A forge wants to stop cooling and lubricating its press dies by hand. Between two strokes, someone now leans in with a spray gun to blow out scale and coat both dies with graphite in water. The work is hot, dirty and uneven. The forge needs a floor-standing six-axis robot arm with a spray lance that enters the open press, treats the upper and lower die in one visit, and swings clear.

The arm works in heat, scale and wet graphite. After a power cut it must hold its pose and still know where it is, and a trapped person must be freed without the controller. The tool also carries a temperature sensor. The control cabinet is a separate order. The floor has a steel plate at the robot's place. Foot and tool patterns are fixed by the forge's transport frames and spare tools.

| Item | Target or limit |
|---|---|
| Yearly volume | 120 |
| Payload, spray tool included | 180 kg; for spare tools, centre up to 250 mm ahead of the tool flange |
| Reach, upright axis to wrist centre | at least 2.3 m |
| Turn about the upright axis | at least 300° |
| Top speed, axes 1 to 6 | 100, 90, 90, 150, 120 and 190°/s |
| Die length sprayed | at least 500 mm |
| Tool flange to near edge of die | at least 1.3 m |
| Height of what enters between the dies | at most 160 mm |
| Mass, complete | at most 1,750 kg |
| Air and lubricant | up to 8 bar |
| Motor supply | 400 V |
| Foot pattern | eight M24 on an 800 mm circle, at 37.5° and 52.5° in each quadrant |
| Tool flange | ISO 9409-1-160, eleven M12 and a 12 mm pin |
| Works cost | at most €75,000, with one-off tooling under €150,000 |

**Design reasoning**

## What the press asks of the arm

Die length and standoff together need a lance of at least 1.8 m. Mine ends 2.2 m from the flange, with nozzle centres from 1,538 to 2,138 mm.

Two loads size the wrist. The rated payload gives 180 × 9.81 × 0.45 = 795 N m about axis 5, which lies 200 mm behind the flange. I estimate the lance with its turning disc at 66 kg. Even if its centre lay halfway along, it would give 66 × 9.81 × 1.3 = 842 N m.

## Where the elbow's drive goes

Down at the turret, with a rod up to the forearm, the elbow's drive would take about 60 kg off the elbow, or 60 × 9.81 × 1.07 = 630 N m off axis 2. But a rod linkage locks where lever and rod line up, so the elbow would turn less than 180°. With the drive at the elbow it turns 250°, and the forearm can fold back with its long lance before the arm swings clear. I accept the weight.

Axis 2 stands 320 mm ahead of axis 1. The lower arm is 1,075 mm long, and the forearm 1,142.5 mm with a 200 mm rise. With the lower arm at its 85° limit, the wrist centre reaches 320 + 1,071 + 1,160 = 2,551 mm.

## A spring behind the shoulder

At full reach and payload, I estimate 12,600 N m of gravity moment on axis 2. The drive is rated 5,600 N m and peaks at 14,000.

A counterweight giving 5,100 N m at 0.6 m would weigh 870 kg, which breaks the mass limit. Two nested coil springs in an iron barrel do it within about 135 kg. They pull on a crank pin 210 mm from axis 2. At 85° they are compressed 244 mm; at about 101 N/mm that is 24.6 kN on a 208 mm lever, or 5,100 N m. With the arm upright, pin and barrel line up and the moment is zero.

That leaves 7,500 N m. Halfway down it is worse: at 50° I estimate 10,900 N m of gravity against 2,200 from the springs, which leaves 8,700. Both are inside the peak but above the rating, so full payload at long reach is for short moves only. 
The brake must hold without the springs too. One of 50 N m, as on axes 1 and 3, would hold 50 × 200 = 10,000 N m, but if the outer spring alone failed, the worst pose would need about 10,600. With both broken and 30% added to my estimate, it needs 12,600 × 1.3 = 16,400. So motor 2 has a brake of 90 N m, which holds 90 × 200 = 18,000 N m and makes the motor about 30 mm longer.

## Cycloidal reducers, and spur gears where cables pass

Axes 1, 2, 3 and 6 use bought cycloidal reducers whose own bearings carry the tilting load. Apart from the stronger brake on axis 2, one 30 N m motor type serves axes 1 to 3, which helps the cost aim.

- **Axis 1** has no gravity load. With about 3,300 kg m² at full reach (estimate), its 9,700 N m peak gives 2.9 rad/s².
- **Axis 3** sees 180 × 9.81 × 1.61 = 2,840 N m from the payload and roughly 1,700 from the forearm, against 4,800 rated.
- **Axis 6** is rated 490 N m. The lance lies nearly along this axis and asks little.

Axis 4 needs a hollow centre for cables, and axis 5 needs its motor out of the wrist's throat. A hollow reducer and a right-angle drive would do this at a higher bought price. Instead, two spur stages of 50.4:1 turn the arm tube, and three stages of 100:1 run down one wrist cheek, with motor 5 lying 286 mm behind its axis. Both axes are rated 960 N m, for which the last pinions' teeth still need a strength calculation. Gears are 16MnCr5, hobbed and case-hardened, with their seats and bores ground.

The arm tube runs in two taper roller bearings 315 mm apart between centres. The payload puts 1,766 × 1.71 / 0.315 = 9.6 kN on the front one. Shims set the preload.

## Iron links, aluminium covers, folded sheet

Base, turret, lower arm, arm housing, tube, wrist and tilt body are ductile iron sand castings, milled at the joints. Welded boxes need no patterns, but each would need cutting, jigging and stress relief 120 times a year. The tooling limit, written off in one year, is only €1,250 per robot, so pressure dies are not worth considering. Patterns for twelve castings are still to be quoted.

The lower arm has 12 mm walls. At the harness opening its section modulus is about 1.0 million mm³, so even 12,600 N m gives only 13 MPa. Stiffness and casting set the wall, not strength.

Gear and cable covers are A356, also sand cast. The turret's boxes, the lids and the brackets are laser-cut steel, folded where needed and powder coated; changing one needs no new tool.

## A spray bar built from slices

A one-piece bar would need 10 mm air passages 1,070 mm long, 107 diameters deep, and one damaged thread would scrap it. I stack five spacers and thirteen segments of milled 6061. The segments sit at 50 mm pitch, each with a nozzle above and below, so both dies are sprayed at once.

Eight M6 rods clamp the stack. If 8 bar spread over a whole gasket, it would push with 84 × 64 × 0.8 = 4.3 kN, or 0.54 kN per rod. The price is 19 gaskets that can leak; I have yet to work out the rod preload that keeps them tight.

The lance tube is 6061, 140 × 5 mm, welded to its flanges. Even 35 kg at 1.25 m would give only 430 N m and 6 MPa. Seven stainless pipes inside carry air, lubricant and blow-out air. The valves sit on the manifold at the flange, away from the dies.

## Leads inside, hoses outside

Motor power and control leads rise through a 78 mm bore in axis 1. Resolver and brake leads join them from two boards on the turret. Those for the forearm and wrist follow the lower arm, and the wrist's pass axis 4 through a 42 mm sleeve. Five media hoses of 28 mm would not fit through that sleeve. They run outside over brackets with bulkhead unions, where a worn hose can be changed alone.

Every motor has a spring brake and a resolver. A battery keeps the turn counts. Six buttons on the turret release the brakes, from an outside 24 V supply if need be.

## Building and servicing it

Floor pads are welded to the floor plate and the base is bolted on. Reducer 1, turret, shoulder drive and lower arm follow, then the hose inlet bracket and the balancer that swings over it. Forearm and wrist are built on the bench and bolted on complete. Boxes and the other brackets come next, and the lance last. Oil plugs, battery and hoses are reached from outside.

## Check against the brief

- **Payload:** missed for continuous work at long reach (up to 8,700 against 5,600 N m on axis 2). Short moves are within the peak, and the brake holds every pose, even with both springs broken. Longer springs with more preload must leave axis 2 at most 5,600 N m at every angle, even if gravity is 10% above my estimate, so the balancer must give 10,900 × 1.1 − 5,600 = 6,400 at 50° and 8,300 at 85°; their barrel, its pivot and a safe way to compress them for fitting have to be worked out. Axis 5 needs at most about 875 N m, tilt body included, and axis 4 about as much with the wrist bent, against 960 each; axis 3 needs 4,540 against 4,800. Margins of 5 to 9% on estimates prove nothing yet: forearm, wrist and lance must be weighed, and the drives strengthened if they are heavier.
- **Reach:** met, 2,551 mm against 2,300. **Turn:** met, 340° against 300°.
- **Speed:** the ratios meet it, with no margin on axes 1, 2 and 5. The motors' 3,000 rpm are 18,000°/s, so reducers 1 and 2 have 180:1 and 200:1, for 100 and 90°/s; 185:1 and 201:1 would give only 97 and 89.6. This costs up to 3% of the torque if the maker can supply just these ratios, and more if only lower ones. Axes 3 to 6 can give 97, 238, 120 and 222°/s. At 3,000 rpm the 4.7 kW motors give only 15 N m continuously, so top speed with full payload has to be checked against their peak curves and heating.
- **Die length:** met, 600 mm between end nozzles against 500. **Standoff:** met, 1,538 mm to the first nozzle against 1,300.
- **Height between dies:** met, 138 mm at the end plate and 140 mm at the lance tube, against 160.
- **Temperature sensor:** carried on the lance tube, about 300 mm from the flange. Its window faces up and stays outside the dies during spraying, so a pose from which it sees them must be found.
- **Mass:** 1,524 kg estimated, without the longer springs; to be weighed with them.
- **8 bar:** to be tested, with hoses that are still to be chosen. A blocked nozzle puts about 10 MPa into its ears. PTFE may creep there and yields near that stress even cold, so the nozzles are PEEK, which costs more but yields near 90 MPa cold; the test must include creep when hot.
- **400 V, foot and tool patterns:** met, with motors on 400 V inverters, eight M24 on 800 mm at 37.5° and 52.5°, and eleven M12 and a 12 mm pin on 160 mm.
- **Power cut and rescue:** brakes, battery and release buttons provide for both; to be tested. A released axis sinks under its own weight, but the stronger springs can lift the lower arm when the forearm is raised or folded back, so the arm must first be held both ways, by gear that can then move it off the person. A screw prop and a lever hoist, each for 2 t, come with the robot and are kept beside it. A portable 24 V supply for the buttons must join them. With 30% added to my estimate and no spring, the loaded arm needs 12,600 × 1.3 / 1.07 = 15,300 N at the elbow, against 19,600. What the hoist pulls against has still to be worked out.
- **Heat, scale and wet graphite:** to be tested.
- **Volume:** the processes suit 120 a year.
- **Cost:** not costed; before release, quotes must be set against €75,000, and €150,000 for tooling. Sand patterns, shared motors, spur gears and folded sheet serve it.

Known weak spots:

- At 960 N m, the ball bearing beside axis 5's last pinion carries about 7.6 kN, against a static capacity near 7.8 kN. The drive could peak at 2,000 N m, so the controller caps it at 960 until a stronger bearing fits, which leaves only about 85 N m to accelerate the worst load. Axis 4 is capped at 1,600 N m.
- That cap doesn't reach motor 5's brake. When it stops the moving axis, it can put 16 × 100 = 1,600 N m on it and 12.7 kN on the same bearing, which may dent. A stronger bearing and its seat have to be worked out.
- The lance's pipes and lead limit axes 5 and 6 to part of their range. Whether the rest is enough to enter the press and swing clear is still to be settled.
- The six blow-out jets point at one die only. Unless a trial shows that air from the nozzles alone clears the other, the blow pipe needs a second row.
- The battery lid's screws also hold the measuring board, which must be supported during a battery change until its standoffs get screws of their own.

The model that follows leaves out the prop and the hoist, which are bought and come loose. It doesn't have the longer springs, the stronger bearing or an anchor for the hoist yet, and I won't release it without all three.

design.py (build123d, millimetres) builds the pieces and their assembly, and ends with product, the parts list, where each made piece names the folder of its shop programs. Its other words: bodies: what moves as one, the first standing still; joins: how the copies of a body hold; joints: a tree, each at 0 in the pose drawn; loops: pins that close a linkage; couples: gears, screws, belts and cables; springs: their two ends; cables: drawn only; order: each copy with the way it comes from, and how far; show: about six seconds of the product at work; stands: false if it is held, hung or bolted down; mounted: what a wall, door or bench holds; yearly: how many are made in a year; spec: the ratings, loads, sizes and flows of such a product; drives: what moves each axis; tools: tool points with their payload; tolerances: datums, sizes and fits that matter, by piece. Part 1 of 6:

FILE: design.py
import functools
import math
from typing import NamedTuple

from build123d import *


# ---- Axes
PAD_T = 50
SHOULDER_X, SHOULDER_Z = 320, 780
LOWER_ARM, ELBOW_RISE, FOREARM, WRIST = 1075, 200, 1142.5, 200
POSE = (-40, 10, 31.5, -53, -55.5, 37.2)
RANGES = ((-170, 170), (-65, 85), (-180, 70), (-300, 300), (-120, 120), (-360, 360))

# ---- Shop standards
STOCK = 4  # on the machined faces of castings
PLAY = 0.04  # off the shaft, in a pilot
TIGHT = 0.03  # on the shaft, in a press fit
SEAT_K5 = 0.012  # on the shaft, under a bearing
SEAT_N7 = 0.025  # off the bore, round a bearing
SHRINK = 0.05  # off the bore of a wheel that is shrunk on
SHIM_T = 0.5  # the middle of a set from 0.2 to 0.8, picked to give taper bearings their preload
GLUE = 0.1  # in a bonded socket
LEAD_IN = 0.8
DRILL_POINT, JIG_POINT = 140, 118
PITCH = {3: 0.5, 4: 0.7, 5: 0.8, 6: 1, 8: 1.25, 10: 1.5, 12: 1.75, 16: 2, 20: 2.5, 24: 3}
CLEAR = {3: 3.4, 4: 4.5, 5: 5.5, 6: 6.6, 8: 9, 10: 11, 12: 13.5, 16: 17.5, 20: 22}
SINK = {4: 8, 5: 10, 6: 11, 8: 15, 10: 18, 12: 20, 16: 26}
CAP_HEAD = {3: (5.5, 2.5), 4: (7, 3), 5: (8.5, 4), 6: (10, 5), 8: (13, 6), 10: (16, 8), 12: (18, 10), 16: (24, 14)}  # ISO 4762: head, key
BUTTON_HEAD = {4: (7.6, 2.2, 2.5), 5: (9.5, 2.75, 3), 6: (10.5, 3.3, 4)}  # ISO 7380: head, height, key
HEX_HEAD = {5: (8, 3.5), 6: (10, 4), 8: (13, 5.3), 10: (16, 6.4), 12: (18, 7.5), 24: (36, 15)}  # ISO 4017: across flats, height
NUT = {4: (7, 3.2), 6: (10, 5.2)}  # ISO 4032: across flats, height
PLUG_THREAD, PLUG_PITCH = 20, 1.5  # DIN 908
MOTOR_CORD, LUG_GRIP = 2, 1.5  # the O-ring under a motor; an earth lug


def polar(r, angle, centre=(0, 0)):
    return centre[0] + r * math.cos(math.radians(angle)), centre[1] + r * math.sin(math.radians(angle))


def ring(r, count, first=0, centre=(0, 0)):
    return [polar(r, first + 360 * k / count, centre) for k in range(count)]


def grid(us, vs):
    return [(u, v) for u in us for v in vs]


def square(half, centre=(0, 0)):
    return grid((centre[0] - half, centre[0] + half), (centre[1] - half, centre[1] + half))


class Facing(NamedTuple):
    """A face square to an axis: the way it looks, and where it lies. Points on it are (x, y), (x, z) or (y, z)."""
    way: str
    at: float

    @property
    def out(self):
        return Vector(*(float(self.way[0] + "1") * (axis == self.way[1]) for axis in "XYZ"))

    @property
    def plane(self):
        return {"X": Plane.YZ.offset(self.at), "Y": Plane.XZ.offset(-self.at), "Z": Plane.XY.offset(self.at)}[self.way[1]]

    def sunk(self, depth):
        return Facing(self.way, self.at - depth * float(self.way[0] + "1"))

    def spot(self, point=(0, 0)):
        return Location(Plane(self.plane.from_local_coords(point), self.plane.x_dir, self.out))

    def spots(self, points):
        return [self.spot(p) for p in points]


class Slope(NamedTuple):
    """A slanted face, drilled in a jig."""
    plane: Plane
    way = None
    spot, spots = Facing.spot, Facing.spots

    @property
    def out(self):
        return self.plane.z_dir

    def sunk(self, depth):
        return Slope(self.plane.offset(-depth))


class Screws(NamedTuple):
    """A set of screws: the side that their heads bear on, where, their size, and the metal that they clamp."""
    side: Facing
    points: list
    size: int
    length: int
    grip: float
    standard: str = "ISO4762"

    @property
    def places(self):
        return self.side.spots(self.points)

    @property
    def reach(self):
        return math.ceil(self.length - self.grip + 2 * PITCH[self.size])

    def holes(self):
        return [disc(CLEAR[self.size], p) for p in self.points]

    def clearance(self, sink=0, through=None):
        """Their holes in the piece that they clamp, counterbored by sink."""
        if sink:
            spotfaced(self.side.sunk(-sink), self.points, SINK[self.size], sink)
        drilled(self.side, self.points, CLEAR[self.size], (through or self.grip) + 0.5)

    def clearance_from_seat(self):
        seat = self.side.sunk(self.grip)
        drilled(Facing({"+": "-", "-": "+"}[seat.way[0]] + seat.way[1], seat.at), self.points, CLEAR[self.size], self.grip + 0.5)

    def notches(self, corners, depth):
        """Room for their heads, open toward the rim of a cover with these corners."""
        rim = outline(*corners).outer_wire()
        ends = [2 * rim.closest_points(Vertex(*p, 0))[0] - Vector(*p) for p in self.points]
        pocket(self.side.sunk(-depth), [slot(p, (end.X, end.Y), SINK[self.size] + 2) for p, end in zip(self.points, ends)], depth)

    def threads(self):
        tapped(self.side.sunk(self.grip), self.points, self.size, self.reach)

    def sockets(self):
        """Their tapped holes in a bought piece."""
        return [at * sleeve(0, self.size, -self.reach, 0) for at in self.side.sunk(self.grip).spots(self.points)]

    def bores(self):
        """Their holes through a bought piece."""
        return [at * sleeve(0, CLEAR[self.size], -self.grip, 0) for at in self.places]


ORIGIN = [(0, 0)]


# ---- Servo motors and cycloidal reducers, as sold
class Motor(NamedTuple):
    name: str
    half: float  # of the body, across its flats
    corner: float
    flange: float  # half of its square
    flange_t: float
    length: float
    spigot: float
    pitch: float  # half of the screws' square
    screw: int
    shaft: float
    socket: float  # the bore in the shaft's end that takes a pinion
    rotor: float
    stack: float
    socket_at: tuple  # of its keyed socket: from the flange, and how high
    kg: float


class Reducer(NamedTuple):
    name: str
    flange: float  # radius
    flange_t: float
    body: float  # radius of the pilot
    depth: float
    carrier: float  # radius
    height: float  # of the carrier's face
    bore: float
    kg: tuple  # case, carrier, one main bearing, input gear


LARGE = Motor("AC servo motor 4.7 kW, 30 N m, 3000 rpm, with 24 V brake 50 N m and resolver", 87, 44, 93, 20, 285, 130, 76, 12, 40, 22, 100, 110, (200, 16), 27)
LARGE_2 = LARGE._replace(name=LARGE.name.replace("50 N m", "90 N m"), length=315)  # its brake holds axis 2 without the springs, and weighs 4 kg more
MEDIUM = Motor("AC servo motor 3 kW, 20 N m, 2000 rpm, with 24 V brake 24 N m and resolver", 68, 31, 71, 14, 262, 110, 58.5, 10, 30, 18, 80, 100, (200, 10), 15)
SMALL = Motor("AC servo motor 2.2 kW, 12 N m, 2000 rpm, with 24 V brake 16 N m and resolver", 54, 26, 56, 12, 195, 95, 46, 8, 30, 18, 66, 80, (86, 10), 8)
TINY = Motor("AC servo motor 1.7 kW, 6.5 N m, 3000 rpm, with 24 V brake 9 N m and resolver", 44, 24, 45, 10, 215, 70, 36, 6, 20, 12, 52, 90, (120, 3), 5)
REDUCER_1 = Reducer("hollow cycloidal reducer 180:1, rated 4900 N m, with main bearings and seal", 210, 58, 172, 45, 166, 64, 124, (28, 34, 1.2, 1.7))
REDUCER_2 = Reducer("cycloidal reducer 200:1, rated 5900 N m, with main bearings and seal", 212, 35, 175, 70, 165, 45, 37, (19, 50, 1.2, 0.8))
REDUCER_3 = Reducer("cycloidal reducer 185:1, rated 4900 N m, with main bearings and seal", 162, 35, 134, 62, 126, 45, 37, (12, 27, 0.9, 0.45))
REDUCER_6 = Reducer("cycloidal reducer 81:1, rated 590 N m, with main bearings, seal and motor flange", 108, 15, 76, 20, 70, 36, 25, (3.2, 3.3, 0.45, 0.1))
MOTOR_GLAND = (6, 28)

# ---- Base
BASE_R, BASE_DECK, BASE_TOP, BASE_WALL, BASE_SKIRT = 338, 183, 240, 18, 12
FOOT_T, FOOT_EDGE, FOOT_INNER, FOOT_RIB = 46, 358, 178, 30
BOLT_R, BOLT_HOLE, WASHER_T = 400, 30, 4
BOLT_ANGLES = (37.5, 52.5)
QUADRANTS = (0, 90, 180, 270)
FOOT_BOLTS = [polar(BOLT_R, q + a) for q in QUADRANTS for a in BOLT_ANGLES]
FOOT_SCREWS = Screws(Facing("+Z", FOOT_T - 1 + WASHER_T), FOOT_BOLTS, 24, 90, FOOT_T - 1 + WASHER_T, "ISO4017")
PAD_EDGE, PAD_INNER = 395, 135
DECK_PADS = [s * (18 + 15 * k) for s in (1, -1) for k in range(10)]
BASE_BACK, BASE_PORT_Z = -366, 100
BASE_PLUG = (Facing("+X", 214), [(0, 220)])
CASE_1_SCREWS = Screws(Facing("+Z", BASE_TOP + 28), ring(192, 18, 10), 16, 55, 28)
PLUG_BOX_HALF, PLUG_BOX_DEPTH, PLUG_BOX_Z, PLUG_BOX_T = 283, 185, (16, 204), 3
PLUG_BOX_SCREWS = Screws(Facing("-X", BASE_BACK - PLUG_BOX_T), grid((-95, 95), (55, 145)), 8, 20, PLUG_BOX_T)
BASE_EARTH = Screws(PLUG_BOX_SCREWS.side.sunk(-LUG_GRIP), [(-95, 100)], 8, 16, PLUG_BOX_T + LUG_GRIP)

# ---- Turret
SHOULDER = (SHOULDER_X, SHOULDER_Z)
TURRET_SOLE, TURRET_R, TURRET_RING_TOP, TURRET_DECK = 300, 240, 356, 412
DRUM_R, DRUM_BACK, DRUM_FACE, DRUM_BOSS = 255, -60, 25, 72
MOTOR_1_AT, MOTOR_1_SEAT, MOTOR_2_SEAT = (-144, 74), 440, 130
TOWER_BACK, TOWER_SIDE = -242, 174
CENTRE_GEAR_R, CENTRE_GEAR_ROOM, GUIDE_D, GUIDE_SEAT = 118, 34, 90, 428
SERVICE_Y, SERVICE_T = 145, 3
SERVICE_OUTLINE = [(444, 524, 22), (268, 612, 14), (236, 596, 30), (163, 592, 30), (99, 540, 30), (110, 415, 30), (147, 365, 24), (306, 350, 26), (388, 406, 40)]
SERVICE_SCREWS = Screws(Facing("+Y", SERVICE_Y + SERVICE_T), [(423, 519), (262, 597), (116, 534), (147, 382), (300, 363)], 5, 12, SERVICE_T, "ISO7380")
STOP_PIN_AT, STOP_PIN_SEAT, STOP_PIN_TIP = (276, 0), 312, 208
LIFTING_EYE = (399, 1000)
DRUM_NOTCHES = (9, 104, 200)
DRUM_PLUGS = (Facing("+Y", DRUM_BOSS), [polar(r, a, SHOULDER) for r, a in ((146, 36), (140, 90), (140, 270))])
TOWER_PLUG = (Facing("+Y", 202), [(-74, 408)])
TOWER_PASSAGE = Slope(Plane(TOWER_PLUG[0].sunk(10).spot(TOWER_PLUG[1][0]).position, (0, 0, 1), (*polar(1, 68), 0)))  # past a screw, to the room under motor 1
BALANCER_Y, BALANCER_PIVOT, EYE_HALF, LUG_T, PIVOT_D, CRANK_D = -245, (-640, 565), 25, 36, 45, 40
INNER_LUG = Facing("+Y", BALANCER_Y + EYE_HALF + LUG_T + 1)
CRANK_SEAT, LOCK_DEPTHS = BALANCER_Y + EYE_HALF + 6, (15, 54)  # where both pins shoulder, and their set screws behind it
PIVOT_LOCK = (Facing("-X", BALANCER_PIVOT[0] - 48), [(CRANK_SEAT + LOCK_DEPTHS[0], BALANCER_PIVOT[1])])
DAMPER_SEAT, DAMPER_D, DAMPER_T, CHEEK_BACK = -66, 36, 30, -104
SHOULDER_STOPS, STUD_D, STUD_HEAD = [polar(248, a, SHOULDER) for a in (-38, 162)], 26, 3
CARRIER_1_SCREWS = Screws(Facing("+Z", 352), [polar(140, a) for a in (68, 86, 104, 122, 184, 200, 216, 232, 248, 264, 280, 296)], 16, 70, 48)
CASE_2_SCREWS = Screws(Facing("-Y", DRUM_BACK - 22), ring(195, 20, 9, SHOULDER), 12, 45, 22)
MOTOR_1_SCREWS = Screws(Facing("+Z", MOTOR_1_SEAT + LARGE.flange_t), square(LARGE.pitch, MOTOR_1_AT), 12, 40, LARGE.flange_t)
MOTOR_2_SCREWS = Screws(Facing("+Y", MOTOR_2_SEAT + LARGE.flange_t), square(LARGE.pitch, SHOULDER), 12, 40, LARGE.flange_t)
SHELF_T = 10
SHELF_SCREWS = Screws(Facing("-X", TOWER_BACK - SHELF_T), grid((35, 125), (348, 402)), 12, 30, SHELF_T)
TAIL_SIDE, TAIL_TOP, INLET_T = BALANCER_Y - EYE_HALF - LUG_T - 18, 380, 6
INLET_SCREWS = Screws(Facing("+Z", TAIL_TOP + 2 + INLET_T), grid((-470, -390), (-295,)), 10, 25, INLET_T)

# ---- Lower arm: z runs from axis 2 to axis 3
ELBOW = (0, LOWER_ARM)
ARM_WALL, HUB_2_FACE, HUB_2_R, HUB_3_FACE, HUB_3_R, CUP_R = 12, -100, 205, -280, 178, 116
# place, back, front, outer side, inner side, outer and inner corner radius
ARM_ROWS = [(-150, -70, 104, -200, -140, 30, 14), (-80, -125, 168, -250, -140, 60, 14), (-20, -138, 192, -300, -146, 70, 16), (50, -138, 205, -354, -156, 75, 18), (150, -131, 214, -384, -166, 86, 18), (280, -122, 218, -394, -169, 96, 18),
            (440, -122, 219, -398, -171, 98, 18), (600, -134, 214, -406, -182, 94, 18), (740, -144, 208, -412, -200, 84, 18), (860, -154, 200, -416, -222, 70, 18), (975, -166, 192, -412, -256, 60, 16), (1060, -170, 180, -378, -280, 45, 14), (1140, -152, 154, -336, -290, 24, 12)]
WINDOW = (42, 458)
ARM_BOSSES = (Facing("+Y", -158), square(75, WINDOW))
HARNESS_PORT = (-295, 740)
STOP_ARC = (-2, 38)  # degrees from the arm's line, forward
CRANK_R = 210
CRANK_ANGLE = math.degrees(math.atan2(BALANCER_PIVOT[1] - SHOULDER_Z, BALANCER_PIVOT[0] - SHOULDER_X))
CRANK = polar(CRANK_R, CRANK_ANGLE)
CRANK_LOCK = (Facing("-X", CRANK[0] - 56), [(CRANK_SEAT + LOCK_DEPTHS[1], CRANK[1])])
CARRIER_2_SCREWS = Screws(Facing("-Y", HUB_2_FACE - 35), ring(96, 18), 16, 60, 30)
CARRIER_3_SCREWS = Screws(Facing("-Y", HUB_3_FACE - 30), ring(92, 15, 6, ELBOW), 16, 50, 25)
ARM_EARTH = Screws(CARRIER_2_SCREWS.side.sunk(-LUG_GRIP), [(0, -45)], 8, 12, LUG_GRIP)
HOSE_SEAT, HOSE_T = -420, 6
HOSE_SCREWS = Screws(Facing("-Y", HOSE_SEAT - HOSE_T), grid((70,), (470, 620, 770)), 10, 20, HOSE_T)
SYNC_ANGLE = 74.5
SYNC_SCREWS = Screws(Facing("+Y", -96), [polar(r, SYNC_ANGLE) for r in (253, 267)], 4, 10, 3, "ISO7380")


# ---- Spur gears
class Stage(NamedTuple):
    module: float
    pinion: int
    wheel: int
    width: float

    @property
    def centres(self):
        return self.module * (self.pinion + self.wheel) / 2

    @property
    def ratio(self):
        return self.wheel / self.pinion


FIRST_4, LAST_4 = Stage(1.5, 17, 130, 20), Stage(2.5, 17, 112, 40)
FIRST_5, MIDDLE_5, LAST_5 = Stage(1.5, 17, 85, 18), Stage(2, 17, 76, 18), Stage(2.5, 17, 76, 30)
BACKLASH = 0.06  # of the module, on each gear
JOURNAL, BEARING_D, BEARING_W, SPACER_T = 25, 52, 15, 3  # 6205
PINION_SCREW = Screws(Facing("+Z", 50), ORIGIN, 6, 80, 67)
KEY_W, KEY_H, KEY_L, KEY_SEAT = 8, 7, 16, 4  # DIN 6885 A


class Shaft(NamedTuple):
    """A pinion shaft: bearing, spacer, wheel, collar, pinion, collar, bearing."""
    takes: Stage
    gives: Stage
    inner: float
    outer: float

    @property
    def teeth(self):
        start = BEARING_W + SPACER_T + self.takes.width + self.inner
        return start, start + self.gives.width + 4

    @property
    def length(self):
        return self.teeth[1] + self.outer + BEARING_W


SHAFT_4, SHAFT_A, SHAFT_B = Shaft(FIRST_4, LAST_4, 6, 10), Shaft(FIRST_5, MIDDLE_5, 8, 1), Shaft(MIDDLE_5, LAST_5, 1, 1)

# ---- Arm housing: x runs along axis 4, from over axis 3
AXIS_3 = (0, -ELBOW_RISE)
BARREL_R, BARREL_FRONT, BARREL_FLAT = 138, 238, -94
GEAR_FRONT, GEAR_FLOOR, GEAR_JOINT, GEAR_BACK = -125, -141, -205, -256
GEAR_OUTLINE = [(-174, -72, 170), (-72, -174, 170), (70, -174, 170), (200, -124, 100), (346, -122, 52), (350, 62, 70), (172, 176, 120), (-72, 176, 165), (-174, 72, 170)]
DRUM_3_R, DRUM_3_FACE, CASE_3_SEAT, MOTOR_3_SEAT = 178, -275, -240, -146
MOTOR_4_AT, MOTOR_4_SEAT = (262, -38), -118
MOTOR_4_REACH = math.hypot(*MOTOR_4_AT)
SHAFT_4_ANGLE = math.degrees(math.atan2(MOTOR_4_AT[1], MOTOR_4_AT[0]) + math.acos((LAST_4.centres ** 2 + MOTOR_4_REACH ** 2 - FIRST_4.centres ** 2) / (2 * LAST_4.centres * MOTOR_4_REACH)))
SHAFT_4_AT, SHAFT_4_START = polar(LAST_4.centres, SHAFT_4_ANGLE), -126
REAR_TAPER, FRONT_TAPER, TUBE_SEAL = (100, 150, 32), (140, 210, 45), (190, 220, 15)  # 32020, 32028: bore, outside, width
REAR_SHOULDER, FRONT_SHOULDER = -106, 170
SADDLE_SIDE, SADDLE_TOP = 66, 166
SLEEVE_AT, SLEEVE_X, SLEEVE_D, SLEEVE_DEPTH = (-66, 183), (-143, 104), 34, 22
CASE_3_SCREWS = Screws(Facing("-Y", CASE_3_SEAT - 22), ring(148, 16, 11.25, AXIS_3), 12, 45, 22)
MOTOR_3_SCREWS = Screws(Facing("+Y", MOTOR_3_SEAT + LARGE.flange_t), square(LARGE.pitch, AXIS_3), 12, 35, LARGE.flange_t)
MOTOR_4_SCREWS = Screws(Facing("+X", MOTOR_4_SEAT + MEDIUM.flange_t), square(MEDIUM.pitch, MOTOR_4_AT), 10, 25, MEDIUM.flange_t)
GEAR_COVER_SCREWS = Screws(Facing("-X", GEAR_JOINT - 14), [(-162, 0), (-114, -114), (0, -162), (150, -130), (318, -101), (336, 30), (250, 112), (120, 164), (0, 164), (-114, 114)], 8, 30, 14)
GEAR_COVER_PINS = [(-149, 62), (230, -112)]
ELBOW_PLUG = (Facing("+Y", -157), [(-116, -ELBOW_RISE)])
GEAR_COVER_PLUG = (Facing("-X", GEAR_BACK), [(200, 108)])
LID_Y, LID_T, LID_AT = 146, 4, (161, 4)
LID_SCREWS = Screws(Facing("+Y", LID_Y + LID_T), grid((LID_AT[0] - 39, LID_AT[0] + 39), (LID_AT[1] - 46, LID_AT[1] + 46)), 6, 16, LID_T, "ISO7380")
RAIL_T = 4
RAIL_SCREWS = Screws(Facing("+Y", SADDLE_SIDE + RAIL_T), [(-83, 125), (106, 125)], 10, 25, RAIL_T, "ISO4017")
CABLE_SLEEVE_D = 50
CABLE_GUIDE = (SLEEVE_D, 2, SLEEVE_X[1] - SLEEVE_X[0] + SLEEVE_DEPTH)

# ---- Arm tube: z runs along axis 4, from over axis 3
TUBE_END, TUBE_FRONT, TUBE_FLANGE_R, TUBE_FLANGE_T, TUBE_BORE, WRIST_PILOT = -165, 665, 116, 26, 57, 150
WHEEL_4_SCREWS = Screws(Facing("-Z", TUBE_END - 25), ring(40, 10), 10, 45, 25)
WHEEL_4_HUB = REAR_SHOULDER - REAR_TAPER[2] - SHIM_T
WRIST_SCREWS = Screws(Facing("-Z", TUBE_FRONT - 14), ring(103, 12, 15), 10, 35, 14)
REAR_JOURNAL, FRONT_JOURNAL = (REAR_TAPER[0] + SEAT_K5) / 2, (FRONT_TAPER[0] + TIGHT) / 2
TUBE_JOURNALS = [(REAR_JOURNAL - 1, TUBE_END), (REAR_JOURNAL, TUBE_END + 1), (REAR_JOURNAL, REAR_SHOULDER + 6), (58, REAR_SHOULDER + 26), (62, FRONT_SHOULDER - 14), (FRONT_JOURNAL, FRONT_SHOULDER - 2), (FRONT_JOURNAL, FRONT_SHOULDER + FRONT_TAPER[2]),
                 (81, FRONT_SHOULDER + FRONT_TAPER[2]), (81, BARREL_FRONT - 19), (TUBE_SEAL[0] / 2 - 1, BARREL_FRONT - 19), (TUBE_SEAL[0] / 2, BARREL_FRONT - 17), (TUBE_SEAL[0] / 2, BARREL_FRONT + 3), (132, BARREL_FRONT + 3)]

# ---- Wrist: x runs along axis 4 and y along axis 5, from the wrist centre
WRIST_BACK = TUBE_FRONT - FOREARM
CHEEK_IN, TILT_HALF, WRIST_FLOOR, WRIST_JOINT, WRIST_OUT, CABLE_JOINT = 75, 73, 105, 140, 182, -110
# place, cable side, gear side, bottom, top, corner radii
WRIST_ROWS = [(WRIST_BACK, -112, 112, -112, 112, 111, 111), (-450, -113, 113, -112, 112, 108, 108), (-410, -122, 122, -113, 113, 95, 95), (-365, -135, 132, -114, 114, 75, 75), (-310, -140, 136, -113, 113, 58, 58), (-262, -140, 136, -110, 110, 50, 50), (-225, -140, 136, -101, 101, 44, 44)]
NOSE = [(-240, -102, 3), (-221, -96, 30), (-169, -34, 30), (-146, 0, 50), (-169, 34, 30), (-221, 96, 30), (-240, 102, 3)]
GEAR_CHEEK = [(-322, -58, 60), (-240, -102, 150), (50, -121, 120), (121, -50, 120), (121, 50, 120), (50, 121, 120), (-240, 102, 150), (-322, 58, 60)]
CABLE_CHEEK = [(-300, -92, 10), (-150, -86, 200), (44, -104, 100), (104, -44, 100), (104, 44, 100), (44, 104, 100), (-150, 86, 200), (-300, 92, 10)]
# place, half width, height over the joint
CABLE_COVER_ROWS = [(-462, 30, 6), (-430, 54, 11), (-370, 80, 27), (-300, 94, 42), (-230, 96, 44), (-160, 92, 55), (-80, 98, 68), (0, 104, 68), (55, 94, 62), (95, 70, 52), (118, 42, 38), (126, 20, 24)]
AXIS_5_TAPER, AXIS_5_SEAL, SLEEVE_SEAL = (80, 110, 20), (80, 100, 10), (50, 62, 7)  # 32916
TUBE_SHIM, TILT_SHIM = (REAR_TAPER[0], 116), (AXIS_5_TAPER[0], 88)
TILT_SHOULDERS = (Facing("+Y", WRIST_FLOOR - AXIS_5_TAPER[2]), Facing("-Y", AXIS_5_TAPER[2] - WRIST_FLOOR))
SHAFT_B_AT = (-LAST_5.centres, 0)
SHAFT_A_AT = (SHAFT_B_AT[0] - MIDDLE_5.centres, 0)
MOTOR_5_AT, MOTOR_5_SEAT = (SHAFT_A_AT[0] - FIRST_5.centres, 0), 86
SHAFT_A_START, SHAFT_B_START = 93, 175
MOTOR_5_SCREWS = Screws(Facing("-Y", MOTOR_5_SEAT - SMALL.flange_t), square(SMALL.pitch, MOTOR_5_AT), 8, 25, SMALL.flange_t)
WRIST_COVER_SCREWS = Screws(Facing("+Y", WRIST_JOINT + 14), [(x, s * z) for x, z in ((-308, 38), (-194, 94), (-75, 102), (34, 106), (104, 42)) for s in (1, -1)], 6, 25, 14)
WRIST_COVER_PINS = [(-135, 99), (-250, -84)]
WRIST_COVER_PLUG = (Facing("+Y", WRIST_OUT - 6), [(-270, 30)])
CABLE_COVER_SCREWS = Screws(Facing("-Y", CABLE_JOINT - 12), [(x, s * z) for x, z in ((-385, 46), (-150, 70), (52, 68)) for s in (1, -1)], 6, 25, 12)
TOOL_LEAD_EXIT = (-121, 0)
DAMPER_SLOPES = [Slope(Plane((-195, 0, s * 65), (0, s, 0), (62, 0, s * 52))) for s in (1, -1)]
WRIST_DAMPER_SCREWS = [Screws(slope.sunk(-6), [(-16, 0), (16, 0)], 4, 12, 6, "ISO7380") for slope in DAMPER_SLOPES]

# ---- Tilt body: x runs along axis 6
TILT_FRONT, DISC_BACK, DISC_R = 140, 176, 92
TILT_ROWS = [(-56, -62, 62, -58, 58, 26, 26), (-20, -70, 70, -68, 68, 26, 26), (40, -70, 70, -78, 78, 34, 34), (85, -70, 70, -88, 88, 50, 50), (120, -69, 69, -92, 92, 62, 62)]
WHEEL_5_SCREWS = Screws(Facing("+Y", 110), ring(28, 8)[1:4] + ring(28, 8)[5:], 10, 60, 41)
WHEEL_5_PINS, SPRING_PIN = ring(28, 2), (12, 40)  # ISO 8752
TRUNNION_SCREWS = Screws(Facing("-Y", -114), ring(28, 6), 8, 60, 45)
CASE_6_SCREWS = Screws(Facing("+X", TILT_FRONT + 7), ring(97, 24, 7.5), 6, 20, 7)
MOTOR_6_SEAT = TILT_FRONT - REDUCER_6.depth
MOTOR_6_SCREWS = Screws(Facing("-X", MOTOR_6_SEAT - TINY.flange_t), square(TINY.pitch), 6, 20, TINY.flange_t)
DISC_SCREWS = Screws(Facing("+Z", -16), ring(38, 9), 8, 25, 8)
FLANGE_CIRCLE, FLANGE_PILOT, FLANGE_PIN = 160, 100, 12  # ISO 9409-1-160-11-M12
FLANGE_HOLES = ring(FLANGE_CIRCLE / 2, 12, 90)

# ---- Balancer: z runs from its pivot to the crank pin; but for its barrel
BARREL_BACK, BARREL_END, BALANCER_R, BALANCER_BORE, ROD_D = 118, 672, 145, 266, 40
PIVOT_TO_SHOULDER = math.dist(BALANCER_PIVOT, SHOULDER)
PISTON_AT, PISTON_T, PISTON_HUB, SPRING_SEAT = 128, 26, 12, 634  # with the lower arm upright
ROD_END, ROD_EYE_R, ROD_THREAD, ROD_PITCH, BUSH_D = 78, 38, 30, 2, 52
ROD_LENGTH = round(PIVOT_TO_SHOULDER - CRANK_R) - ROD_END - PISTON_AT - PISTON_T
CRANK_PIN = polar(CRANK_R, CRANK_ANGLE - POSE[1], SHOULDER)
BALANCER_LENGTH = math.dist(BALANCER_PIVOT, CRANK_PIN)
BALANCER_SLOPE = math.degrees(math.atan2(CRANK_PIN[1] - BALANCER_PIVOT[1], CRANK_PIN[0] - BALANCER_PIVOT[0]))
PISTON_FACE = BALANCER_LENGTH - ROD_END - ROD_LENGTH
BALANCER_SCREWS = Screws(Facing("-Z", BARREL_BACK - 24), ring(150, 8, 22.5), 10, 45, 24)
SPRINGS = {"Outer spring": (26, 250, 6.5), "Inner spring": (20, 188, 8.5)}  # wire, outside, coils
SPRING_FREE = 510
EYE_SIDES = (Facing("+Y", EYE_HALF), Facing("-Y", -EYE_HALF))
ROD_BUSH, EYE_BUSH = (ROD_D, ROD_D + 10, BARREL_END - SPRING_SEAT - 1, 4, -PLAY), (PIVOT_D, BUSH_D, EYE_HALF - 1, 5.5, 3 * TIGHT)  # bore, outside, length, collar, fit
PIVOT_PIN, CRANK_PIN_SIZES = (LUG_T - 6, 2 * EYE_HALF + LUG_T + 6, LOCK_DEPTHS[0]), (76, 2 * EYE_HALF + 12, LOCK_DEPTHS[1])  # shank, journal, set screw
PIN_HEAD, LOCK_TIP = 8, 13
JACK_HOLES = (Facing("+Z", BARREL_BACK + 5), grid((0,), (-75, 75)))  # two M12 screws here lift the piston, and take the load off the pins

# ---- Connector housing and service plate
SIZE_6B, SIZE_24B, SOCKET_PITCH, SOCKET_T = 35, 65, 16, 4  # rectangular connectors: half the distance of their screws, along and across
PLUG_BOX_END = BASE_BACK - PLUG_BOX_DEPTH
BASE_SOCKETS = [(-90, 110), (90, 110)]  # motors, signals


def socket_points(centre, size=SIZE_6B):
    return grid((centre[0] - SOCKET_PITCH, centre[0] + SOCKET_PITCH), (centre[1] - size, centre[1] + size))


BASE_SOCKET_SCREWS = Screws(Facing("-X", PLUG_BOX_END - SOCKET_T), socket_points(BASE_SOCKETS[0], SIZE_24B) + socket_points(BASE_SOCKETS[1]), 4, 10, SOCKET_T)
PLUG_PLATE_SCREWS = Screws(Facing("-X", PLUG_BOX_END), grid((-266, 266), (45, 150)), 4, 10, PLUG_BOX_T, "ISO7380")
SERVICE_FACE = SERVICE_Y + SERVICE_T
BATTERY_LID, BATTERY_LID_T, STANDOFF = (194, 326, 397, 457), 2, 35
BATTERY_SCREWS = Screws(Facing("+Y", SERVICE_FACE + BATTERY_LID_T), grid((222, 298), (394, 460)), 4, 12, SERVICE_T + BATTERY_LID_T, "ISO7380")
BOARD_T = 1.6
MEASURING_BOARD = (205, 315, 387, 467)
BOARD_SCREWS = Screws(Facing("-Y", SERVICE_Y - STANDOFF - BOARD_T), BATTERY_SCREWS.points, 4, 8, BOARD_T)
BUTTONS, BUTTON_FRAME, FRAME_T, GUARD_T, BRAKE_SPACER = [(250 + 18 * k, 491) for k in range(6)], (227, 363, 476, 506), 4, 2, 5
BRAKE_BOARD = (226, 364, 474, 516)
GUARD_SCREWS = Screws(Facing("+Y", SERVICE_FACE + FRAME_T + GUARD_T), grid((235, 355), (491,)), 4, 20, GUARD_T + FRAME_T + SERVICE_T + BRAKE_SPACER + BOARD_T, "ISO7380")
SERVICE_SOCKET = (208, 502)
RESOLVER_PLUGS, BUS_PLUG, BATTERY_PLUG = [(33 + 15 * (k // 3), 25 - 19 * (k % 3)) for k in range(6)], (-50, 14), (-50, 24)  # on the measuring board
BRAKE_PLUGS, RELEASE_PLUG = [(18 * k - 40, -15) for k in range(6)], (-56, -14)  # under the brake release board

# ---- Boxes on the turret
BOX_X, BOX_BACK, BOX_SEAM, BOX_FRONT, BOX_T = (-292, 108), 290, 390, 410, 1.5
UPPER, LOWER = (902, 1102), (602, 902)
SHELF_Z, BACK_TOP = 803, 1092
HOOD_X, HOOD_IN, HOOD_LOW, HOOD_TOP, HOOD_SLOPE, STRIP_T = (-286, 94), 103, 798, 1100, 100, 2
UPPER_LOCKS, LOWER_LOCKS, LOCK_D = [(60, 933), (-244, 933)], [(-92, 635)], 22
HINGES, HINGE_T = (54, -238), 4
HINGE_RIVETS = grid(HINGES, (BOX_SEAM - 11, BOX_SEAM + 8))
PUSH_INS = [(y, 690 + 20 * k + 8 * (c % 2)) for c, y in enumerate((316, 340, 364)) for k in range(8)]
PUSH_IN_THREAD, GLAND_THREAD, PORT_PLATE_T = 10, 32, 10
BOX_GLAND, BOX_SOCKET, HOSE_HOLES = (336, 640), (338, 1046), ((44, 838), (44, 780), (30, 720))
CABLE_WAY, BOX_LINK = (-92, 1000), (40, 335)
UPPER_BOX_SCREWS = Screws(Facing("+Y", BOX_BACK + BOX_T), grid((-250, 66), (932, 1072)), 6, 12, BOX_T, "ISO7380")
LOWER_BOX_SCREWS = Screws(Facing("+Y", BOX_BACK + BOX_T), grid((-262, -92, 78), (860,)), 6, 12, BOX_T, "ISO7380")
BOX_SOCKET_SCREWS = Screws(Facing("+X", BOX_X[1] + SOCKET_T), socket_points(BOX_SOCKET), 4, 12, SOCKET_T + BOX_T)
MODULE_SCREWS = Screws(Facing("+Y", BOX_BACK + BOX_T + 4), grid((-220, 20), (965,)), 6, 16, BOX_T + 4)
TERMINAL, SENSOR_BLOCK, SENSORS = (-110, 70, 622, 730), (-258, -140, 632, 660), grid((-166, -236), (318,))
TERMINAL_SCREWS = Screws(Facing("-Y", BOX_BACK), grid((-98, 58), (640, 712)), 5, 12, BOX_T, "ISO7380")
BLOCK_SCREWS = Screws(Facing("-Y", BOX_BACK), grid((-250, -200, -148), (646,)), 5, 12, BOX_T, "ISO7380")
SENSOR_THREAD, SENSOR_PORTS = 14, (Facing("+Y", 340), [(x, SENSOR_BLOCK[2] + 9) for x, _ in SENSORS])
STRIP_SCREWS = Screws(Facing("+X", HOOD_X[1] + STRIP_T), grid((134, 258), (SHELF_Z + 5,)), 5, 16, BOX_T + STRIP_T)
HOOD_FRONT_SCREWS = Screws(Facing("+X", HOOD_X[1]), [(BOX_BACK - 5, 1076)], 5, 16, BOX_T)
HOOD_REAR_SCREWS = Screws(Facing("-X", HOOD_X[0]), [(180, SHELF_Z + 5), (BOX_BACK - 5, 1076)], 5, 16, BOX_T)

# ---- Hose brackets
UNION_THREAD, LARGE_UNION_THREAD = 30, 45  # ISO 8434-1, 22L and 35L
INLET_OUT, INLET_TOP, INLET_UNION, INLET_UNIONS = -480, 645, (-467, -563), grid((-405, -352), (-545,))
RAIL_X, RAIL_FAR, RAIL_LIP, RAIL_SKIRT, WING_ANGLE = (-96, 498), -45, 198, 108, 127
WING = Slope(Plane(Pos(RAIL_X[1], 0, SADDLE_TOP - RAIL_T) * Rot(0, WING_ANGLE, 0) * Pos(0, 0, 2 * RAIL_T)))  # x runs down the wing
YELLOW_UNIONS, GREY_UNIONS = grid((34, 86, 138), (268,)), grid((30, 82), (196,))
CLAMP_T, CLAMP_TILT = 44, 33
RAIL_CLAMP_SCREWS = Screws(Facing("-Y", RAIL_FAR - 2 * CLAMP_T), [(449, 187)], 6, 95, 2 * CLAMP_T)  # one screw through both clamps
FRAME_X, FRAME_Z = 141, (440, 925)
GREEN_CLAMP_SCREWS = Screws(Facing("+X", FRAME_X + CLAMP_T), [(-482, 872)], 6, 50, CLAMP_T)
BLACK_CLAMP_SCREWS = Screws(Facing("+X", FRAME_X + CLAMP_T), [(-584, 764)], 6, 50, CLAMP_T)

# ---- Spray lance: x runs from the robot's flange
ADAPTER_T, ADAPTER_PILOT, PLATE_HALF, MANIFOLD_HALF = 35, 40, 100, 95
MANIFOLD_X, LANCE_X, ROOT_X, LANCE_D, LANCE_WALL = (50, 205), (217, 1012), (1024, 1093), 140, 5
ADAPTER_SCREWS = Screws(Facing("+Z", ADAPTER_T - 14), FLANGE_HOLES[1::2], 12, 40, ADAPTER_T - 14)
BACK_PLATE_SCREWS = Screws(Facing("+X", MANIFOLD_X[0] - 8.5), ring(48, 6), 8, 25, MANIFOLD_X[0] - 8.5 - ADAPTER_T)
LANCE_BOLTS = Screws(Facing("+X", LANCE_X[0]), square(84), 12, 180, LANCE_X[0] - MANIFOLD_X[0], "ISO4017")
ROOT_SCREWS = Screws(Facing("-X", LANCE_X[1]), square(58), 10, 30, ROOT_X[0] - LANCE_X[1])
AIR, LUBE, BLOW = grid((-13, 13), (-18, 18)), grid((0,), (-8, 8)), (-55, 0)
AIR_PIPE, LUBE_PIPE, BLOW_PIPE, INLET_PIPE, SOCKET_DEPTH = (12, 1), (8, 1), (16, 1.5), (28, 2), 10  # outside, wall
VALVES, VALVE_IN, VALVE_OUT, VALVE_X, VALVE_TOP = (-60, -20, 20, 60), 150, 174, (128, 188), 120
VALVE_SCREWS = [Screws(Facing(way, s * VALVE_TOP), grid((135, 181), (-40, 40)), 6, 35, VALVE_TOP - MANIFOLD_HALF) for way, s in (("+Z", 1), ("-Z", -1))]
REAR_PORTS, FRONT_PORTS, PORT_THREAD = grid((78,), (60, 0, -60)), grid((VALVE_IN,), (30, -30)), 26
REAR_ELBOW, FRONT_ELBOW, RISER_TOP, PIPE_START, ELBOW_SOCKET = 256, 298, 166, 113, 29
PORTS = Facing("+Y", MANIFOLD_HALF)
REAR_PIPE, FRONT_PIPE = ((*INLET_PIPE, y - ELBOW_SOCKET - PIPE_START) for y in (REAR_ELBOW, FRONT_ELBOW))
RISER_PIPE = (*INLET_PIPE, RISER_TOP - REAR_PORTS[0][1] - 2 * ELBOW_SOCKET)
LANCE_TUBE, LINE_LENGTH = (LANCE_D, LANCE_WALL, LANCE_X[1] - LANCE_X[0]), ROOT_X[0] - MANIFOLD_X[1] + 2 * SOCKET_DEPTH
LUBE_PLUGS = (PORTS, grid((VALVE_OUT + 4,), (-8, 8)))
REAR_PLUGS = (Facing("-X", MANIFOLD_X[0]), [(VALVES[3], 60), (VALVES[3], -60), (VALVES[0], 0)])
# The pilot valves take air from the blow gallery, and send it to each valve block through four passages
PILOT_AIR, PILOT_LANES, PILOT_LEVEL, PILOT_PORT = (VALVE_IN, 20), (144, 154, 164, 174), 64, 72
PILOT_BOX, PILOT_INLET, PILOT_OUTLET = (118, 200, -88, 88), (-130, -30), (159, -130)
PILOT_BOX_SCREWS = Screws(Facing("-Y", -MANIFOLD_HALF - 60), grid((127, 191), (-72, 72)), 5, 70, 60)
PILOT_SCREWS = Screws(Facing("-Y", -MANIFOLD_HALF - 14), grid((159,), (-52, 52)), 5, 25, 14)
SADDLE_X, SADDLE_HALF, SENSOR_Z = (246, 346), 55, (77, 138, 150)
CONDUIT_AT = (296, -SADDLE_HALF, 118)
SENSOR_SCREWS = Screws(Facing("+Z", SENSOR_Z[2]), grid((SADDLE_X[0] + 9, SADDLE_X[1] - 9), (-47, 47)), 5, 80, SENSOR_Z[2] - SENSOR_Z[0])
BAR_HALF, SPACER_HALF, SEGMENT_HALF, SPACER_PITCH, SEGMENT_PITCH, SPACERS, SEGMENTS = 43, 40, 33, 84, 50, 5, 13
GASKET_T, GASKET_GAP = 1, 0.85
SPACER_STARTS = [ROOT_X[1] + SPACER_PITCH * k for k in range(SPACERS)]
SEGMENT_STARTS = [ROOT_X[1] + SPACER_PITCH * SPACERS + SEGMENT_PITCH * k for k in range(SEGMENTS + 1)]
END_X = (SEGMENT_STARTS[-1] + 12, SEGMENT_STARTS[-1] + 22)
NOZZLE_X, EAR_T, RING_SEAT, INSERT_D, INSERT_T = (SEGMENT_PITCH + GASKET_GAP) / 2, 8, 1.6, 10, 14
INSERT_SEAT, NOZZLE_WASHER = INSERT_D - 1, 0.8
NOZZLE_SCREWS = Screws(Facing("+Z", EAR_T + NOZZLE_WASHER), grid((0,), (-25, 25)), 4, 16, EAR_T + NOZZLE_WASHER)
INNER_RODS, OUTER_RODS, ROD_NUT, ANCHOR_T, HOLDER_T = grid((-27, 27), (-17, 17)), grid((-35, 35), (-58, 58)), (11, 5), 12, 10
INNER_ROD_LENGTH, OUTER_ROD_LENGTH = 1125, END_X[1] - ROOT_X[1] - 1
ANCHOR_BOLTS = Screws(Facing("+X", ROOT_X[1] + ANCHOR_T), grid((-21, 21), (54, -54)), 8, 30, ANCHOR_T, "ISO4017")
BLANK_SCREWS = Screws(Facing("+X", ROOT_X[1] + 4), grid((59,), (-17, 17)), 5, 12, 4)
BLOW_START = ROOT_X[1] - SOCKET_DEPTH
JET_ANGLE, JET = 23, (6, 1, 36)
JETS = [Slope(Plane(Pos(0, 0, 1650 + 100 * k - BLOW_START) * Rot(0, 0, -JET_ANGLE) * Rot(90, 0, 0) * Pos(0, 0, BLOW_PIPE[0] / 2))) for k in range(6)]


# ======== Features
FEATURES = []  # what is cut into each piece, in order, for its programs


def note(kind, **sizes):
    FEATURES.append(dict(kind=kind, **sizes))


def outline(*corners, r=0):
    """A closed sketch through corners (u, v) or (u, v, radius). A radius that has no room is made smaller."""
    if sum(a[0] * b[1] - a[1] * b[0] for a, b in zip(corners, corners[1:] + corners[:1])) < 0:
        corners = corners[::-1]
    points, count = [Vector(*c[:2]) for c in corners], len(corners)
    runs = [points[(k + 1) % count] - points[k] for k in range(count)]
    turns = [math.radians(abs(runs[k - 1].get_angle(runs[k]))) for k in range(count)]
    backs = [(c[2] if len(c) > 2 else r) * math.tan(turn / 2) for c, turn in zip(corners, turns)]
    rooms = [min(1, (run.length - 0.2) / (backs[k] + backs[(k + 1) % count] + 1e-9)) for k, run in enumerate(runs)]
    bends = []
    for k, point in enumerate(points):
        back, into, away = backs[k] * max(0, min(rooms[k - 1], rooms[k])), runs[k - 1].normalized(), runs[k].normalized()
        bends.append([point - into * back, point + (away - into).normalized() * back * math.tan(turns[k] / 4), point + away * back] if back > 1e-3 else [point])
    edges = []
    for bend, after in zip(bends, bends[1:] + bends[:1]):
        edges += [Edge.make_three_point_arc(*bend)] if len(bend) > 1 else []
        edges.append(Edge.make_line(bend[-1], after[0]))
    return Face(Wire(edges))


def oblong(u0, u1, v0, v1, r=0):
    return outline((u0, v0), (u1, v0), (u1, v1), (u0, v1), r=r)


def square_pad(centre, half, r):
    return oblong(centre[0] - half, centre[0] + half, centre[1] - half, centre[1] + half, r)


def disc(d, centre=(0, 0)):
    return Face(Wire.make_circle(d / 2, Plane((*centre, 0))))


def octagon(half, corner, centre=(0, 0), r=0):
    flat = half - corner
    return outline(*((centre[0] + u, centre[1] + v) for u, v in ((half, -flat), (half, flat), (flat, half), (-flat, half), (-half, flat), (-half, -flat), (-flat, -half), (flat, -half))), r=r)


def slot(start, end, width):
    way = (Vector(*end) - Vector(*start)).normalized() * (width / 2)
    a, b, side = Vector(*start), Vector(*end), Vector(-way.Y, way.X)
    return Face(Wire([Edge.make_line(a - side, b - side), Edge.make_three_point_arc(b - side, b + way, b + side), Edge.make_line(b + side, a + side), Edge.make_three_point_arc(a + side, a - way, a - side)]))


def hexagon(flats):
    return outline(*ring(flats / math.sqrt(3), 6))


def pierced(shape, *openings):
    return Face(shape.outer_wire(), shape.inner_wires() + [o.outer_wire() for o in openings])


def prism(side, shape, height, taper=0):
    """The sketch, drawn out of that side (into it, if the height is negative)."""
    laid = side.plane * shape
    if taper:
        far = side.sunk(-height).plane * Face(shape.outer_wire().offset_2d(-abs(height) * math.tan(math.radians(taper)), Kind.INTERSECTION))
        return Solid.make_loft([laid.outer_wire(), far.outer_wire()], ruled=True)
    return Solid.extrude(laid, side.out * height)


def spun(*profile, r=0):
    """The profile (radius, z), revolved about Z."""
    return Solid.revolve(Plane.XZ * outline(*profile, r=r), 360, Axis.Z)


def sleeve(bore_d, d, z0, z1):
    return spun((bore_d / 2, z0), (d / 2, z0), (d / 2, z1), (bore_d / 2, z1))


def remove(solids):
    add(solids, mode=Mode.SUBTRACT)


def face(side, shape, rise=STOCK + 1, free=False):
    """A milled face. free: nothing stands higher beside it."""
    remove(prism(side, shape, rise))
    note("face", side=side, shape=shape, rise=rise, free=free)


def pocket(side, shapes, depth, tool=None):
    remove([prism(side, shape, -depth) for shape in shapes])
    note("pocket", side=side, shapes=shapes, depth=depth, tool=tool)


def bore(side, d, depth, points=ORIGIN, cored=0, lead=LEAD_IN):
    """A finished bore with a lead-in, opened from a hole of the diameter cored."""
    tool = spun((0, 0), (d / 2 + lead, 0), *([(d / 2, -lead)] if lead else []), (d / 2, -depth), (0, -depth))
    remove([at * tool for at in side.spots(points)])
    note("bore", side=side, d=d, depth=depth, points=points, cored=cored, lead=lead)


def drill_point(side, d, depth):
    return [(d / 2, -depth), (0, -depth - d / 2 / math.tan(math.radians((DRILL_POINT if side.way else JIG_POINT) / 2)))]


def drilled(side, points, d, depth, reamed=False):
    tool = spun((0, 0), (d / 2, 0), *([(d / 2, -depth), (d / 2 - 0.1, -depth), *drill_point(side, d - 0.2, depth + 2)] if reamed else drill_point(side, d, depth)))
    remove([at * tool for at in side.spots(points)])
    note("drill", side=side, points=points, d=d, depth=depth, reamed=reamed)


def located(side, pins, d, depth):
    """For two dowels: a reamed hole, and a slot that points at it."""
    along = (Vector(*pins[1]) - Vector(*pins[0])).normalized()
    drilled(side, pins[:1], d, depth, reamed=True)
    pocket(side, [slot(*((pins[1][0] + k * along.X, pins[1][1] + k * along.Y) for k in (-1, 1)), d + PLAY / 2)], depth, tool=d - 2)


def spotfaced(side, points, d, depth):
    remove([at * sleeve(0, d, -depth, 0) for at in side.spots(points)])
    note("spotface", side=side, points=points, d=d, depth=depth)


def tapped(side, points, size, depth, pitch=None):
    step = pitch or PITCH[size]
    core = round((size - step) * 20) / 20
    tool = spun((0, 0), (size / 2, 0), (size / 2, -depth), (core / 2, -depth), *drill_point(side, core, depth + 2 * step))
    remove([at * tool for at in side.spots(points)])
    note("tap", side=side, points=points, size=size, depth=depth, pitch=step, core=core)


def blank(side, shape, thickness):
    """A piece milled from block: its outline, from that side down."""
    extrude(side.plane * shape, thickness, dir=-side.out)
    note("blank", side=side, shape=shape, thickness=thickness)


def turned(*profile):
    revolve(Plane.XZ * outline(*profile), Axis.Z)
    note("turned", profile=profile)


def make_pipe(d, wall, length):
    with BuildPart() as pipe:
        extrude(pierced(disc(d), disc(d - 2 * wall)), length)
        note("sawn", d=d, wall=wall, length=length)
    return pipe.part


def oil_ports(side, points, sink=6, depth=22, passage=0):
    """passage: how far the oil lies behind that side."""
    spotfaced(side.sunk(-sink), points, 27, sink)
    tapped(side, points, PLUG_THREAD, depth, PLUG_PITCH)
    if passage:
        drilled(side, points, 10, passage)


def motor_seat(side, motor, at, depth, cored=0):
    """The bore for its spigot, and a step for the O-ring under its flange."""
    bore(side, motor.spigot + 2.7 * MOTOR_CORD, 0.8 * MOTOR_CORD, [at], cored=cored, lead=0)
    bore(side.sunk(0.8 * MOTOR_CORD), motor.spigot, depth - 0.8 * MOTOR_CORD, [at], cored=cored, lead=0)


class Leaf(NamedTuple):
    """A flat of a sheet piece: the side that it is drawn on, where it lies in the piece and in the blank, and its outline there."""
    side: Facing
    bent: Location
    flat: Location
    shape: Face
    t: float


def laid_flat(place, side, shape):
    local = place.inverse() * (side.plane * shape)
    return Pos(0, 0, -local.center().Z) * local


def sheet(side, shape, t):
    """The flat that stays on the brake's table, drawn out of that side."""
    extrude(side.plane * shape, t, dir=side.out)
    leaf = Leaf(side, side.spot(), Location(), laid_flat(side.spot(), side, shape), t)
    note("sheet", leaf=leaf)
    return leaf


def flange(leaf, start, end, side, shape):
    """A flange with that outline on that side, bent from the leaf's edge between start and end; the inner radius is one thickness."""
    t, local = leaf.t, lambda point: (leaf.bent.inverse() * Pos(point)).position
    a, b = (Vector(*tuple(local(leaf.side.plane.from_local_coords(p)))[:2]) for p in (start, end))
    if leaf.shape.is_inside((a + b) / 2 + Vector(0, 0, 0.1).cross((b - a).normalized())):
        a, b = b, a
    edge, length = Location(Plane(a, b - a, (0, 0, 1))), (b - a).length
    drawn = (leaf.bent * edge).inverse() * (side.plane * shape)
    way = drawn.normal_at().cross(Vector(1, 0, 0))
    way *= math.copysign(1, way.dot(drawn.center()))
    angle = round(math.degrees(math.atan2(way.Z, way.Y)), 3)
    height = 2 * t if angle > 0 else -t
    corner = Solid.revolve(Plane.XZ * oblong(0, length, 0, t), abs(angle), Axis((0, 0, height), (math.copysign(1, angle), 0, 0)))
    allowance = math.radians(abs(angle)) * 1.38 * t
    bent = leaf.bent * edge * Pos(0, 0, height) * Rot(angle, 0, 0) * Pos(0, 0, -height)
    new = Leaf(side, bent, leaf.flat * edge * Pos(0, allowance), laid_flat(bent, side, shape), t)
    add([leaf.bent * edge * corner, bent * Solid.extrude(new.shape, (0, 0, t))])
    note("flange", leaf=new, length=length, allowance=allowance, angle=angle)
    return new


def lofted(sections, ruled=False):
    return Solid.make_loft([(side.plane * shape).outer_wire() for side, shape in sections], ruled)


def section(u0, u1, v0, v1, low, high):
    """A rounded box whose edges always run the same way round, for lofts: radius low at v0, high at v1."""
    corners = ((u1 - low, v0 + low, low, -90), (u1 - high, v1 - high, high, 0), (u0 + high, v1 - high, high, 90), (u0 + low, v0 + low, low, 180))
    arcs = [[polar(r, a + turn, (u, v)) for turn in (0, 45, 90)] for u, v, r, a in corners]
    return Face(Wire([edge for arc, after in zip(arcs, arcs[1:] + arcs[:1]) for edge in (Edge.make_three_point_arc(*arc), Edge.make_line(arc[2], after[0]))]))

def flowing(way, rows, wall=0):
    """A smooth body along that axis through rows (place, u0, u1, v0, v1, low radius, high radius); with wall, the room inside it."""
    return lofted([(Facing(way, at), section(u0 + wall, u1 - wall, v0 + wall, v1 - wall, max(low - wall, 6), max(high - wall, 6))) for at, u0, u1, v0, v1, low, high in rows])


def tapered(way, *layers):
    """Straight walls between outlines (place, corners) that have as many corners."""
    return lofted([(Facing(way, at), outline(*corners)) for at, corners in layers], ruled=True)


def inset(corners, wall):
    """The corners (u, v, radius) of an outline that runs anticlockwise, moved in by wall."""
    out = []
    for a, b, c in zip(corners[-1:] + corners[:-1], corners, corners[1:] + corners[:1]):
        p, q = (Vector(*b[:2]) - Vector(*a[:2])).normalized(), (Vector(*c[:2]) - Vector(*b[:2])).normalized()
        shift = (Vector(-p.Y, p.X) + Vector(-q.Y, q.X)) * (wall / (1 + p.dot(q)))
        out.append((b[0] + shift.X, b[1] + shift.Y, max(b[2] - math.copysign(1, p.cross(q).Z) * wall, 3)))
    return out


# ======== Standard parts
@functools.cache
def make_screw(standard, size, length):
    with BuildPart() as screw:
        if standard == "ISO4017":
            flats, height = HEX_HEAD[size]
            extrude(hexagon(flats), height)
        elif standard == "ISO7380":
            head, height, key = BUTTON_HEAD[size]
            add(spun((0, 0), (head / 2, 0), (head / 2, 0.25 * height), (0.4 * head, 0.7 * height), (0.25 * head, height), (0, height)))
            remove(prism(Facing("+Z", height), hexagon(key), -0.6 * height))
        else:
            head, key = CAP_HEAD[size]
            add(sleeve(0, head, 0, size))
            remove(prism(Facing("+Z", size), hexagon(key), -0.55 * size))
        add(sleeve(0, size, -length, 0))
    return screw.part


def make_ring(bore_d, d, width):
    with BuildPart() as part:
        add(sleeve(bore_d, d, 0, width))
    return part.part


def make_nut(size):
    flats, t = NUT[size]
    with BuildPart() as nut:
        extrude(pierced(hexagon(flats), disc(size)), t)
    return nut.part


def make_grommet(d, wall):
    """In a hole of that diameter, from z = 0 down."""
    r = d / 2
    with BuildPart() as grommet:
        add(spun((r - 3, 2), (r + 2, 2), (r + 2, 0), (r, 0), (r, -wall), (r + 1, -wall), (r - 1, -wall - 2), (r - 3, -wall - 2)))
    return grommet.part


def make_grease_nipple():
    with BuildPart() as nipple:
        add(spun((1, -6), (4, -6), (4, 0), (2.4, 0), (2.4, 6), (3.25, 7.5), (2, 10), (1, 10)))
        extrude(pierced(hexagon(9), disc(2)), 3)
    return nipple.part


def make_slotted_nut():
    """DIN 546 M6, from its face."""
    with BuildPart() as nut:
        add(sleeve(6, ROD_NUT[0], 0, ROD_NUT[1]))
        remove(prism(Facing("+Z", ROD_NUT[1]), oblong(-6, 6, -1.25, 1.25), -2))
    return nut.part


def make_dowel(d, length):
    with BuildPart() as pin:
        add(spun((0, 0), (0.4 * d, 0), (d / 2, 0.1 * d), (d / 2, length - 0.1 * d), (0.4 * d, length), (0, length)))
    return pin.part


def make_set_screw(size, length=0):
    with BuildPart() as screw:
        add(sleeve(0, size, -(length or size), 0))
        remove(prism(Facing("+Z", 0), hexagon(size / 2), -0.4 * size))
    return screw.part


def make_rivet(grip):
    with BuildPart() as rivet:
        add(spun((0, 2.4), (2.2, 1.7), (3.5, 0), (2, 0), (2, -grip), (3.5, -grip), (2.2, -grip - 1.7), (0, -grip - 2.4)))
    return rivet.part


def make_o_ring(bore_d, cord):
    with BuildPart() as part:
        Torus((bore_d + cord) / 2, cord / 2)
    return part.part


def make_taper_cone(bore_d, d, width):
    """Inner ring and rollers; the rollers' large end is at the top."""
    step = (d - bore_d) / 2
    with BuildPart() as cone:
        add(spun((bore_d / 2, 0), (bore_d / 2 + 0.28 * step, 0), (bore_d / 2 + 0.28 * step, 1), (d / 2 - 0.42 * step, 1), (d / 2 - 0.16 * step, width - 2), (bore_d / 2 + 0.36 * step, width - 2), (bore_d / 2 + 0.36 * step, width), (bore_d / 2, width)))
    return cone.part


def make_taper_cup(bore_d, d, width):
    step = (d - bore_d) / 2
    with BuildPart() as cup:
        add(spun((d / 2 - 0.42 * step + 0.03, 0), (d / 2, 0), (d / 2, width - 2), (d / 2 - 0.16 * step + 0.03, width - 2), (d / 2 - 0.42 * step + 0.03, 1)))
    return cup.part


def make_shaft_seal(bore_d, d, width):
    r, step = bore_d / 2, (d - bore_d) / 2
    with BuildPart() as seal:
        add(spun((r + 0.2, 0), (d / 2, 0), (d / 2, width), (d / 2 - 0.25 * step, width), (d / 2 - 0.25 * step, 0.25 * width), (r + 0.35 * step, 0.25 * width), (r + 0.35 * step, 0.85 * width), (r + 0.15 * step, 0.85 * width), (r, 0.7 * width), (r + 0.2, 0.5 * width)))
    return seal.part


def make_oil_plug():
    with BuildPart() as plug:
        add(spun((0, -14), (PLUG_THREAD / 2, -14), (PLUG_THREAD / 2, 0), (12.5, 0), (12.5, 4), (0, 4)))
        remove(prism(Facing("+Z", 4), hexagon(10), -7.5))
    return plug.part


# ======== Servo motors: the flange's face lies on z = 0, the shaft points to +z
def motor_levels(m):
    """Where stator, rear wall, brake, resolver and cover lie."""
    stator = -m.flange_t - 0.08 * m.length
    wall = stator - m.stack - 0.06 * m.length
    brake = wall - 12
    return stator, wall, brake, brake - (0.2 if m is LARGE_2 else 0.12) * m.length - 2, -round(0.86 * m.length)


def make_motor_housing(m):
    _, wall, brake, _, cover = motor_levels(m)
    with BuildPart() as housing:
        extrude(pierced(square_pad((0, 0), m.flange, 0.17 * m.flange), *(disc(CLEAR[m.screw], p) for p in square(m.pitch))), -m.flange_t)
        extrude(Plane.XY.offset(-m.flange_t) * octagon(m.half, m.corner, r=0.1 * m.half), cover + m.flange_t)
        add(sleeve(0, m.spigot - PLAY, 0, 3.5))
        back, height = m.socket_at
        socket = Facing("-X", -m.half).spot((0, -back))
        add(socket * spun((0, 0), (0.3 * m.half, 0), (0.3 * m.half, height), (0.25 * m.half, height), (0.25 * m.half, 1), (0, 1)))
        add(socket * prism(Facing("+Z", 0), oblong(0.2 * m.half, 0.27 * m.half, -1.5, 1.5), height))
        remove([Pos(*p) * sleeve(0, 0.16 * m.half, cover - 1, -m.flange_t - 14) for p in square(m.half - m.corner / 2 + 0.01 * m.half)])
        bore_r, seat_r = m.half - 8, m.shaft / 2 + 12
        remove(spun((0, 4), (m.shaft / 2 + 0.5, 4), (m.shaft / 2 + 0.5, 0), (seat_r, 0), (seat_r, -m.flange_t - 2), (bore_r, -m.flange_t - 2), (bore_r, wall), (seat_r, wall), (seat_r, brake), (bore_r, brake), (bore_r, cover), (0, cover)))
    return housing.part
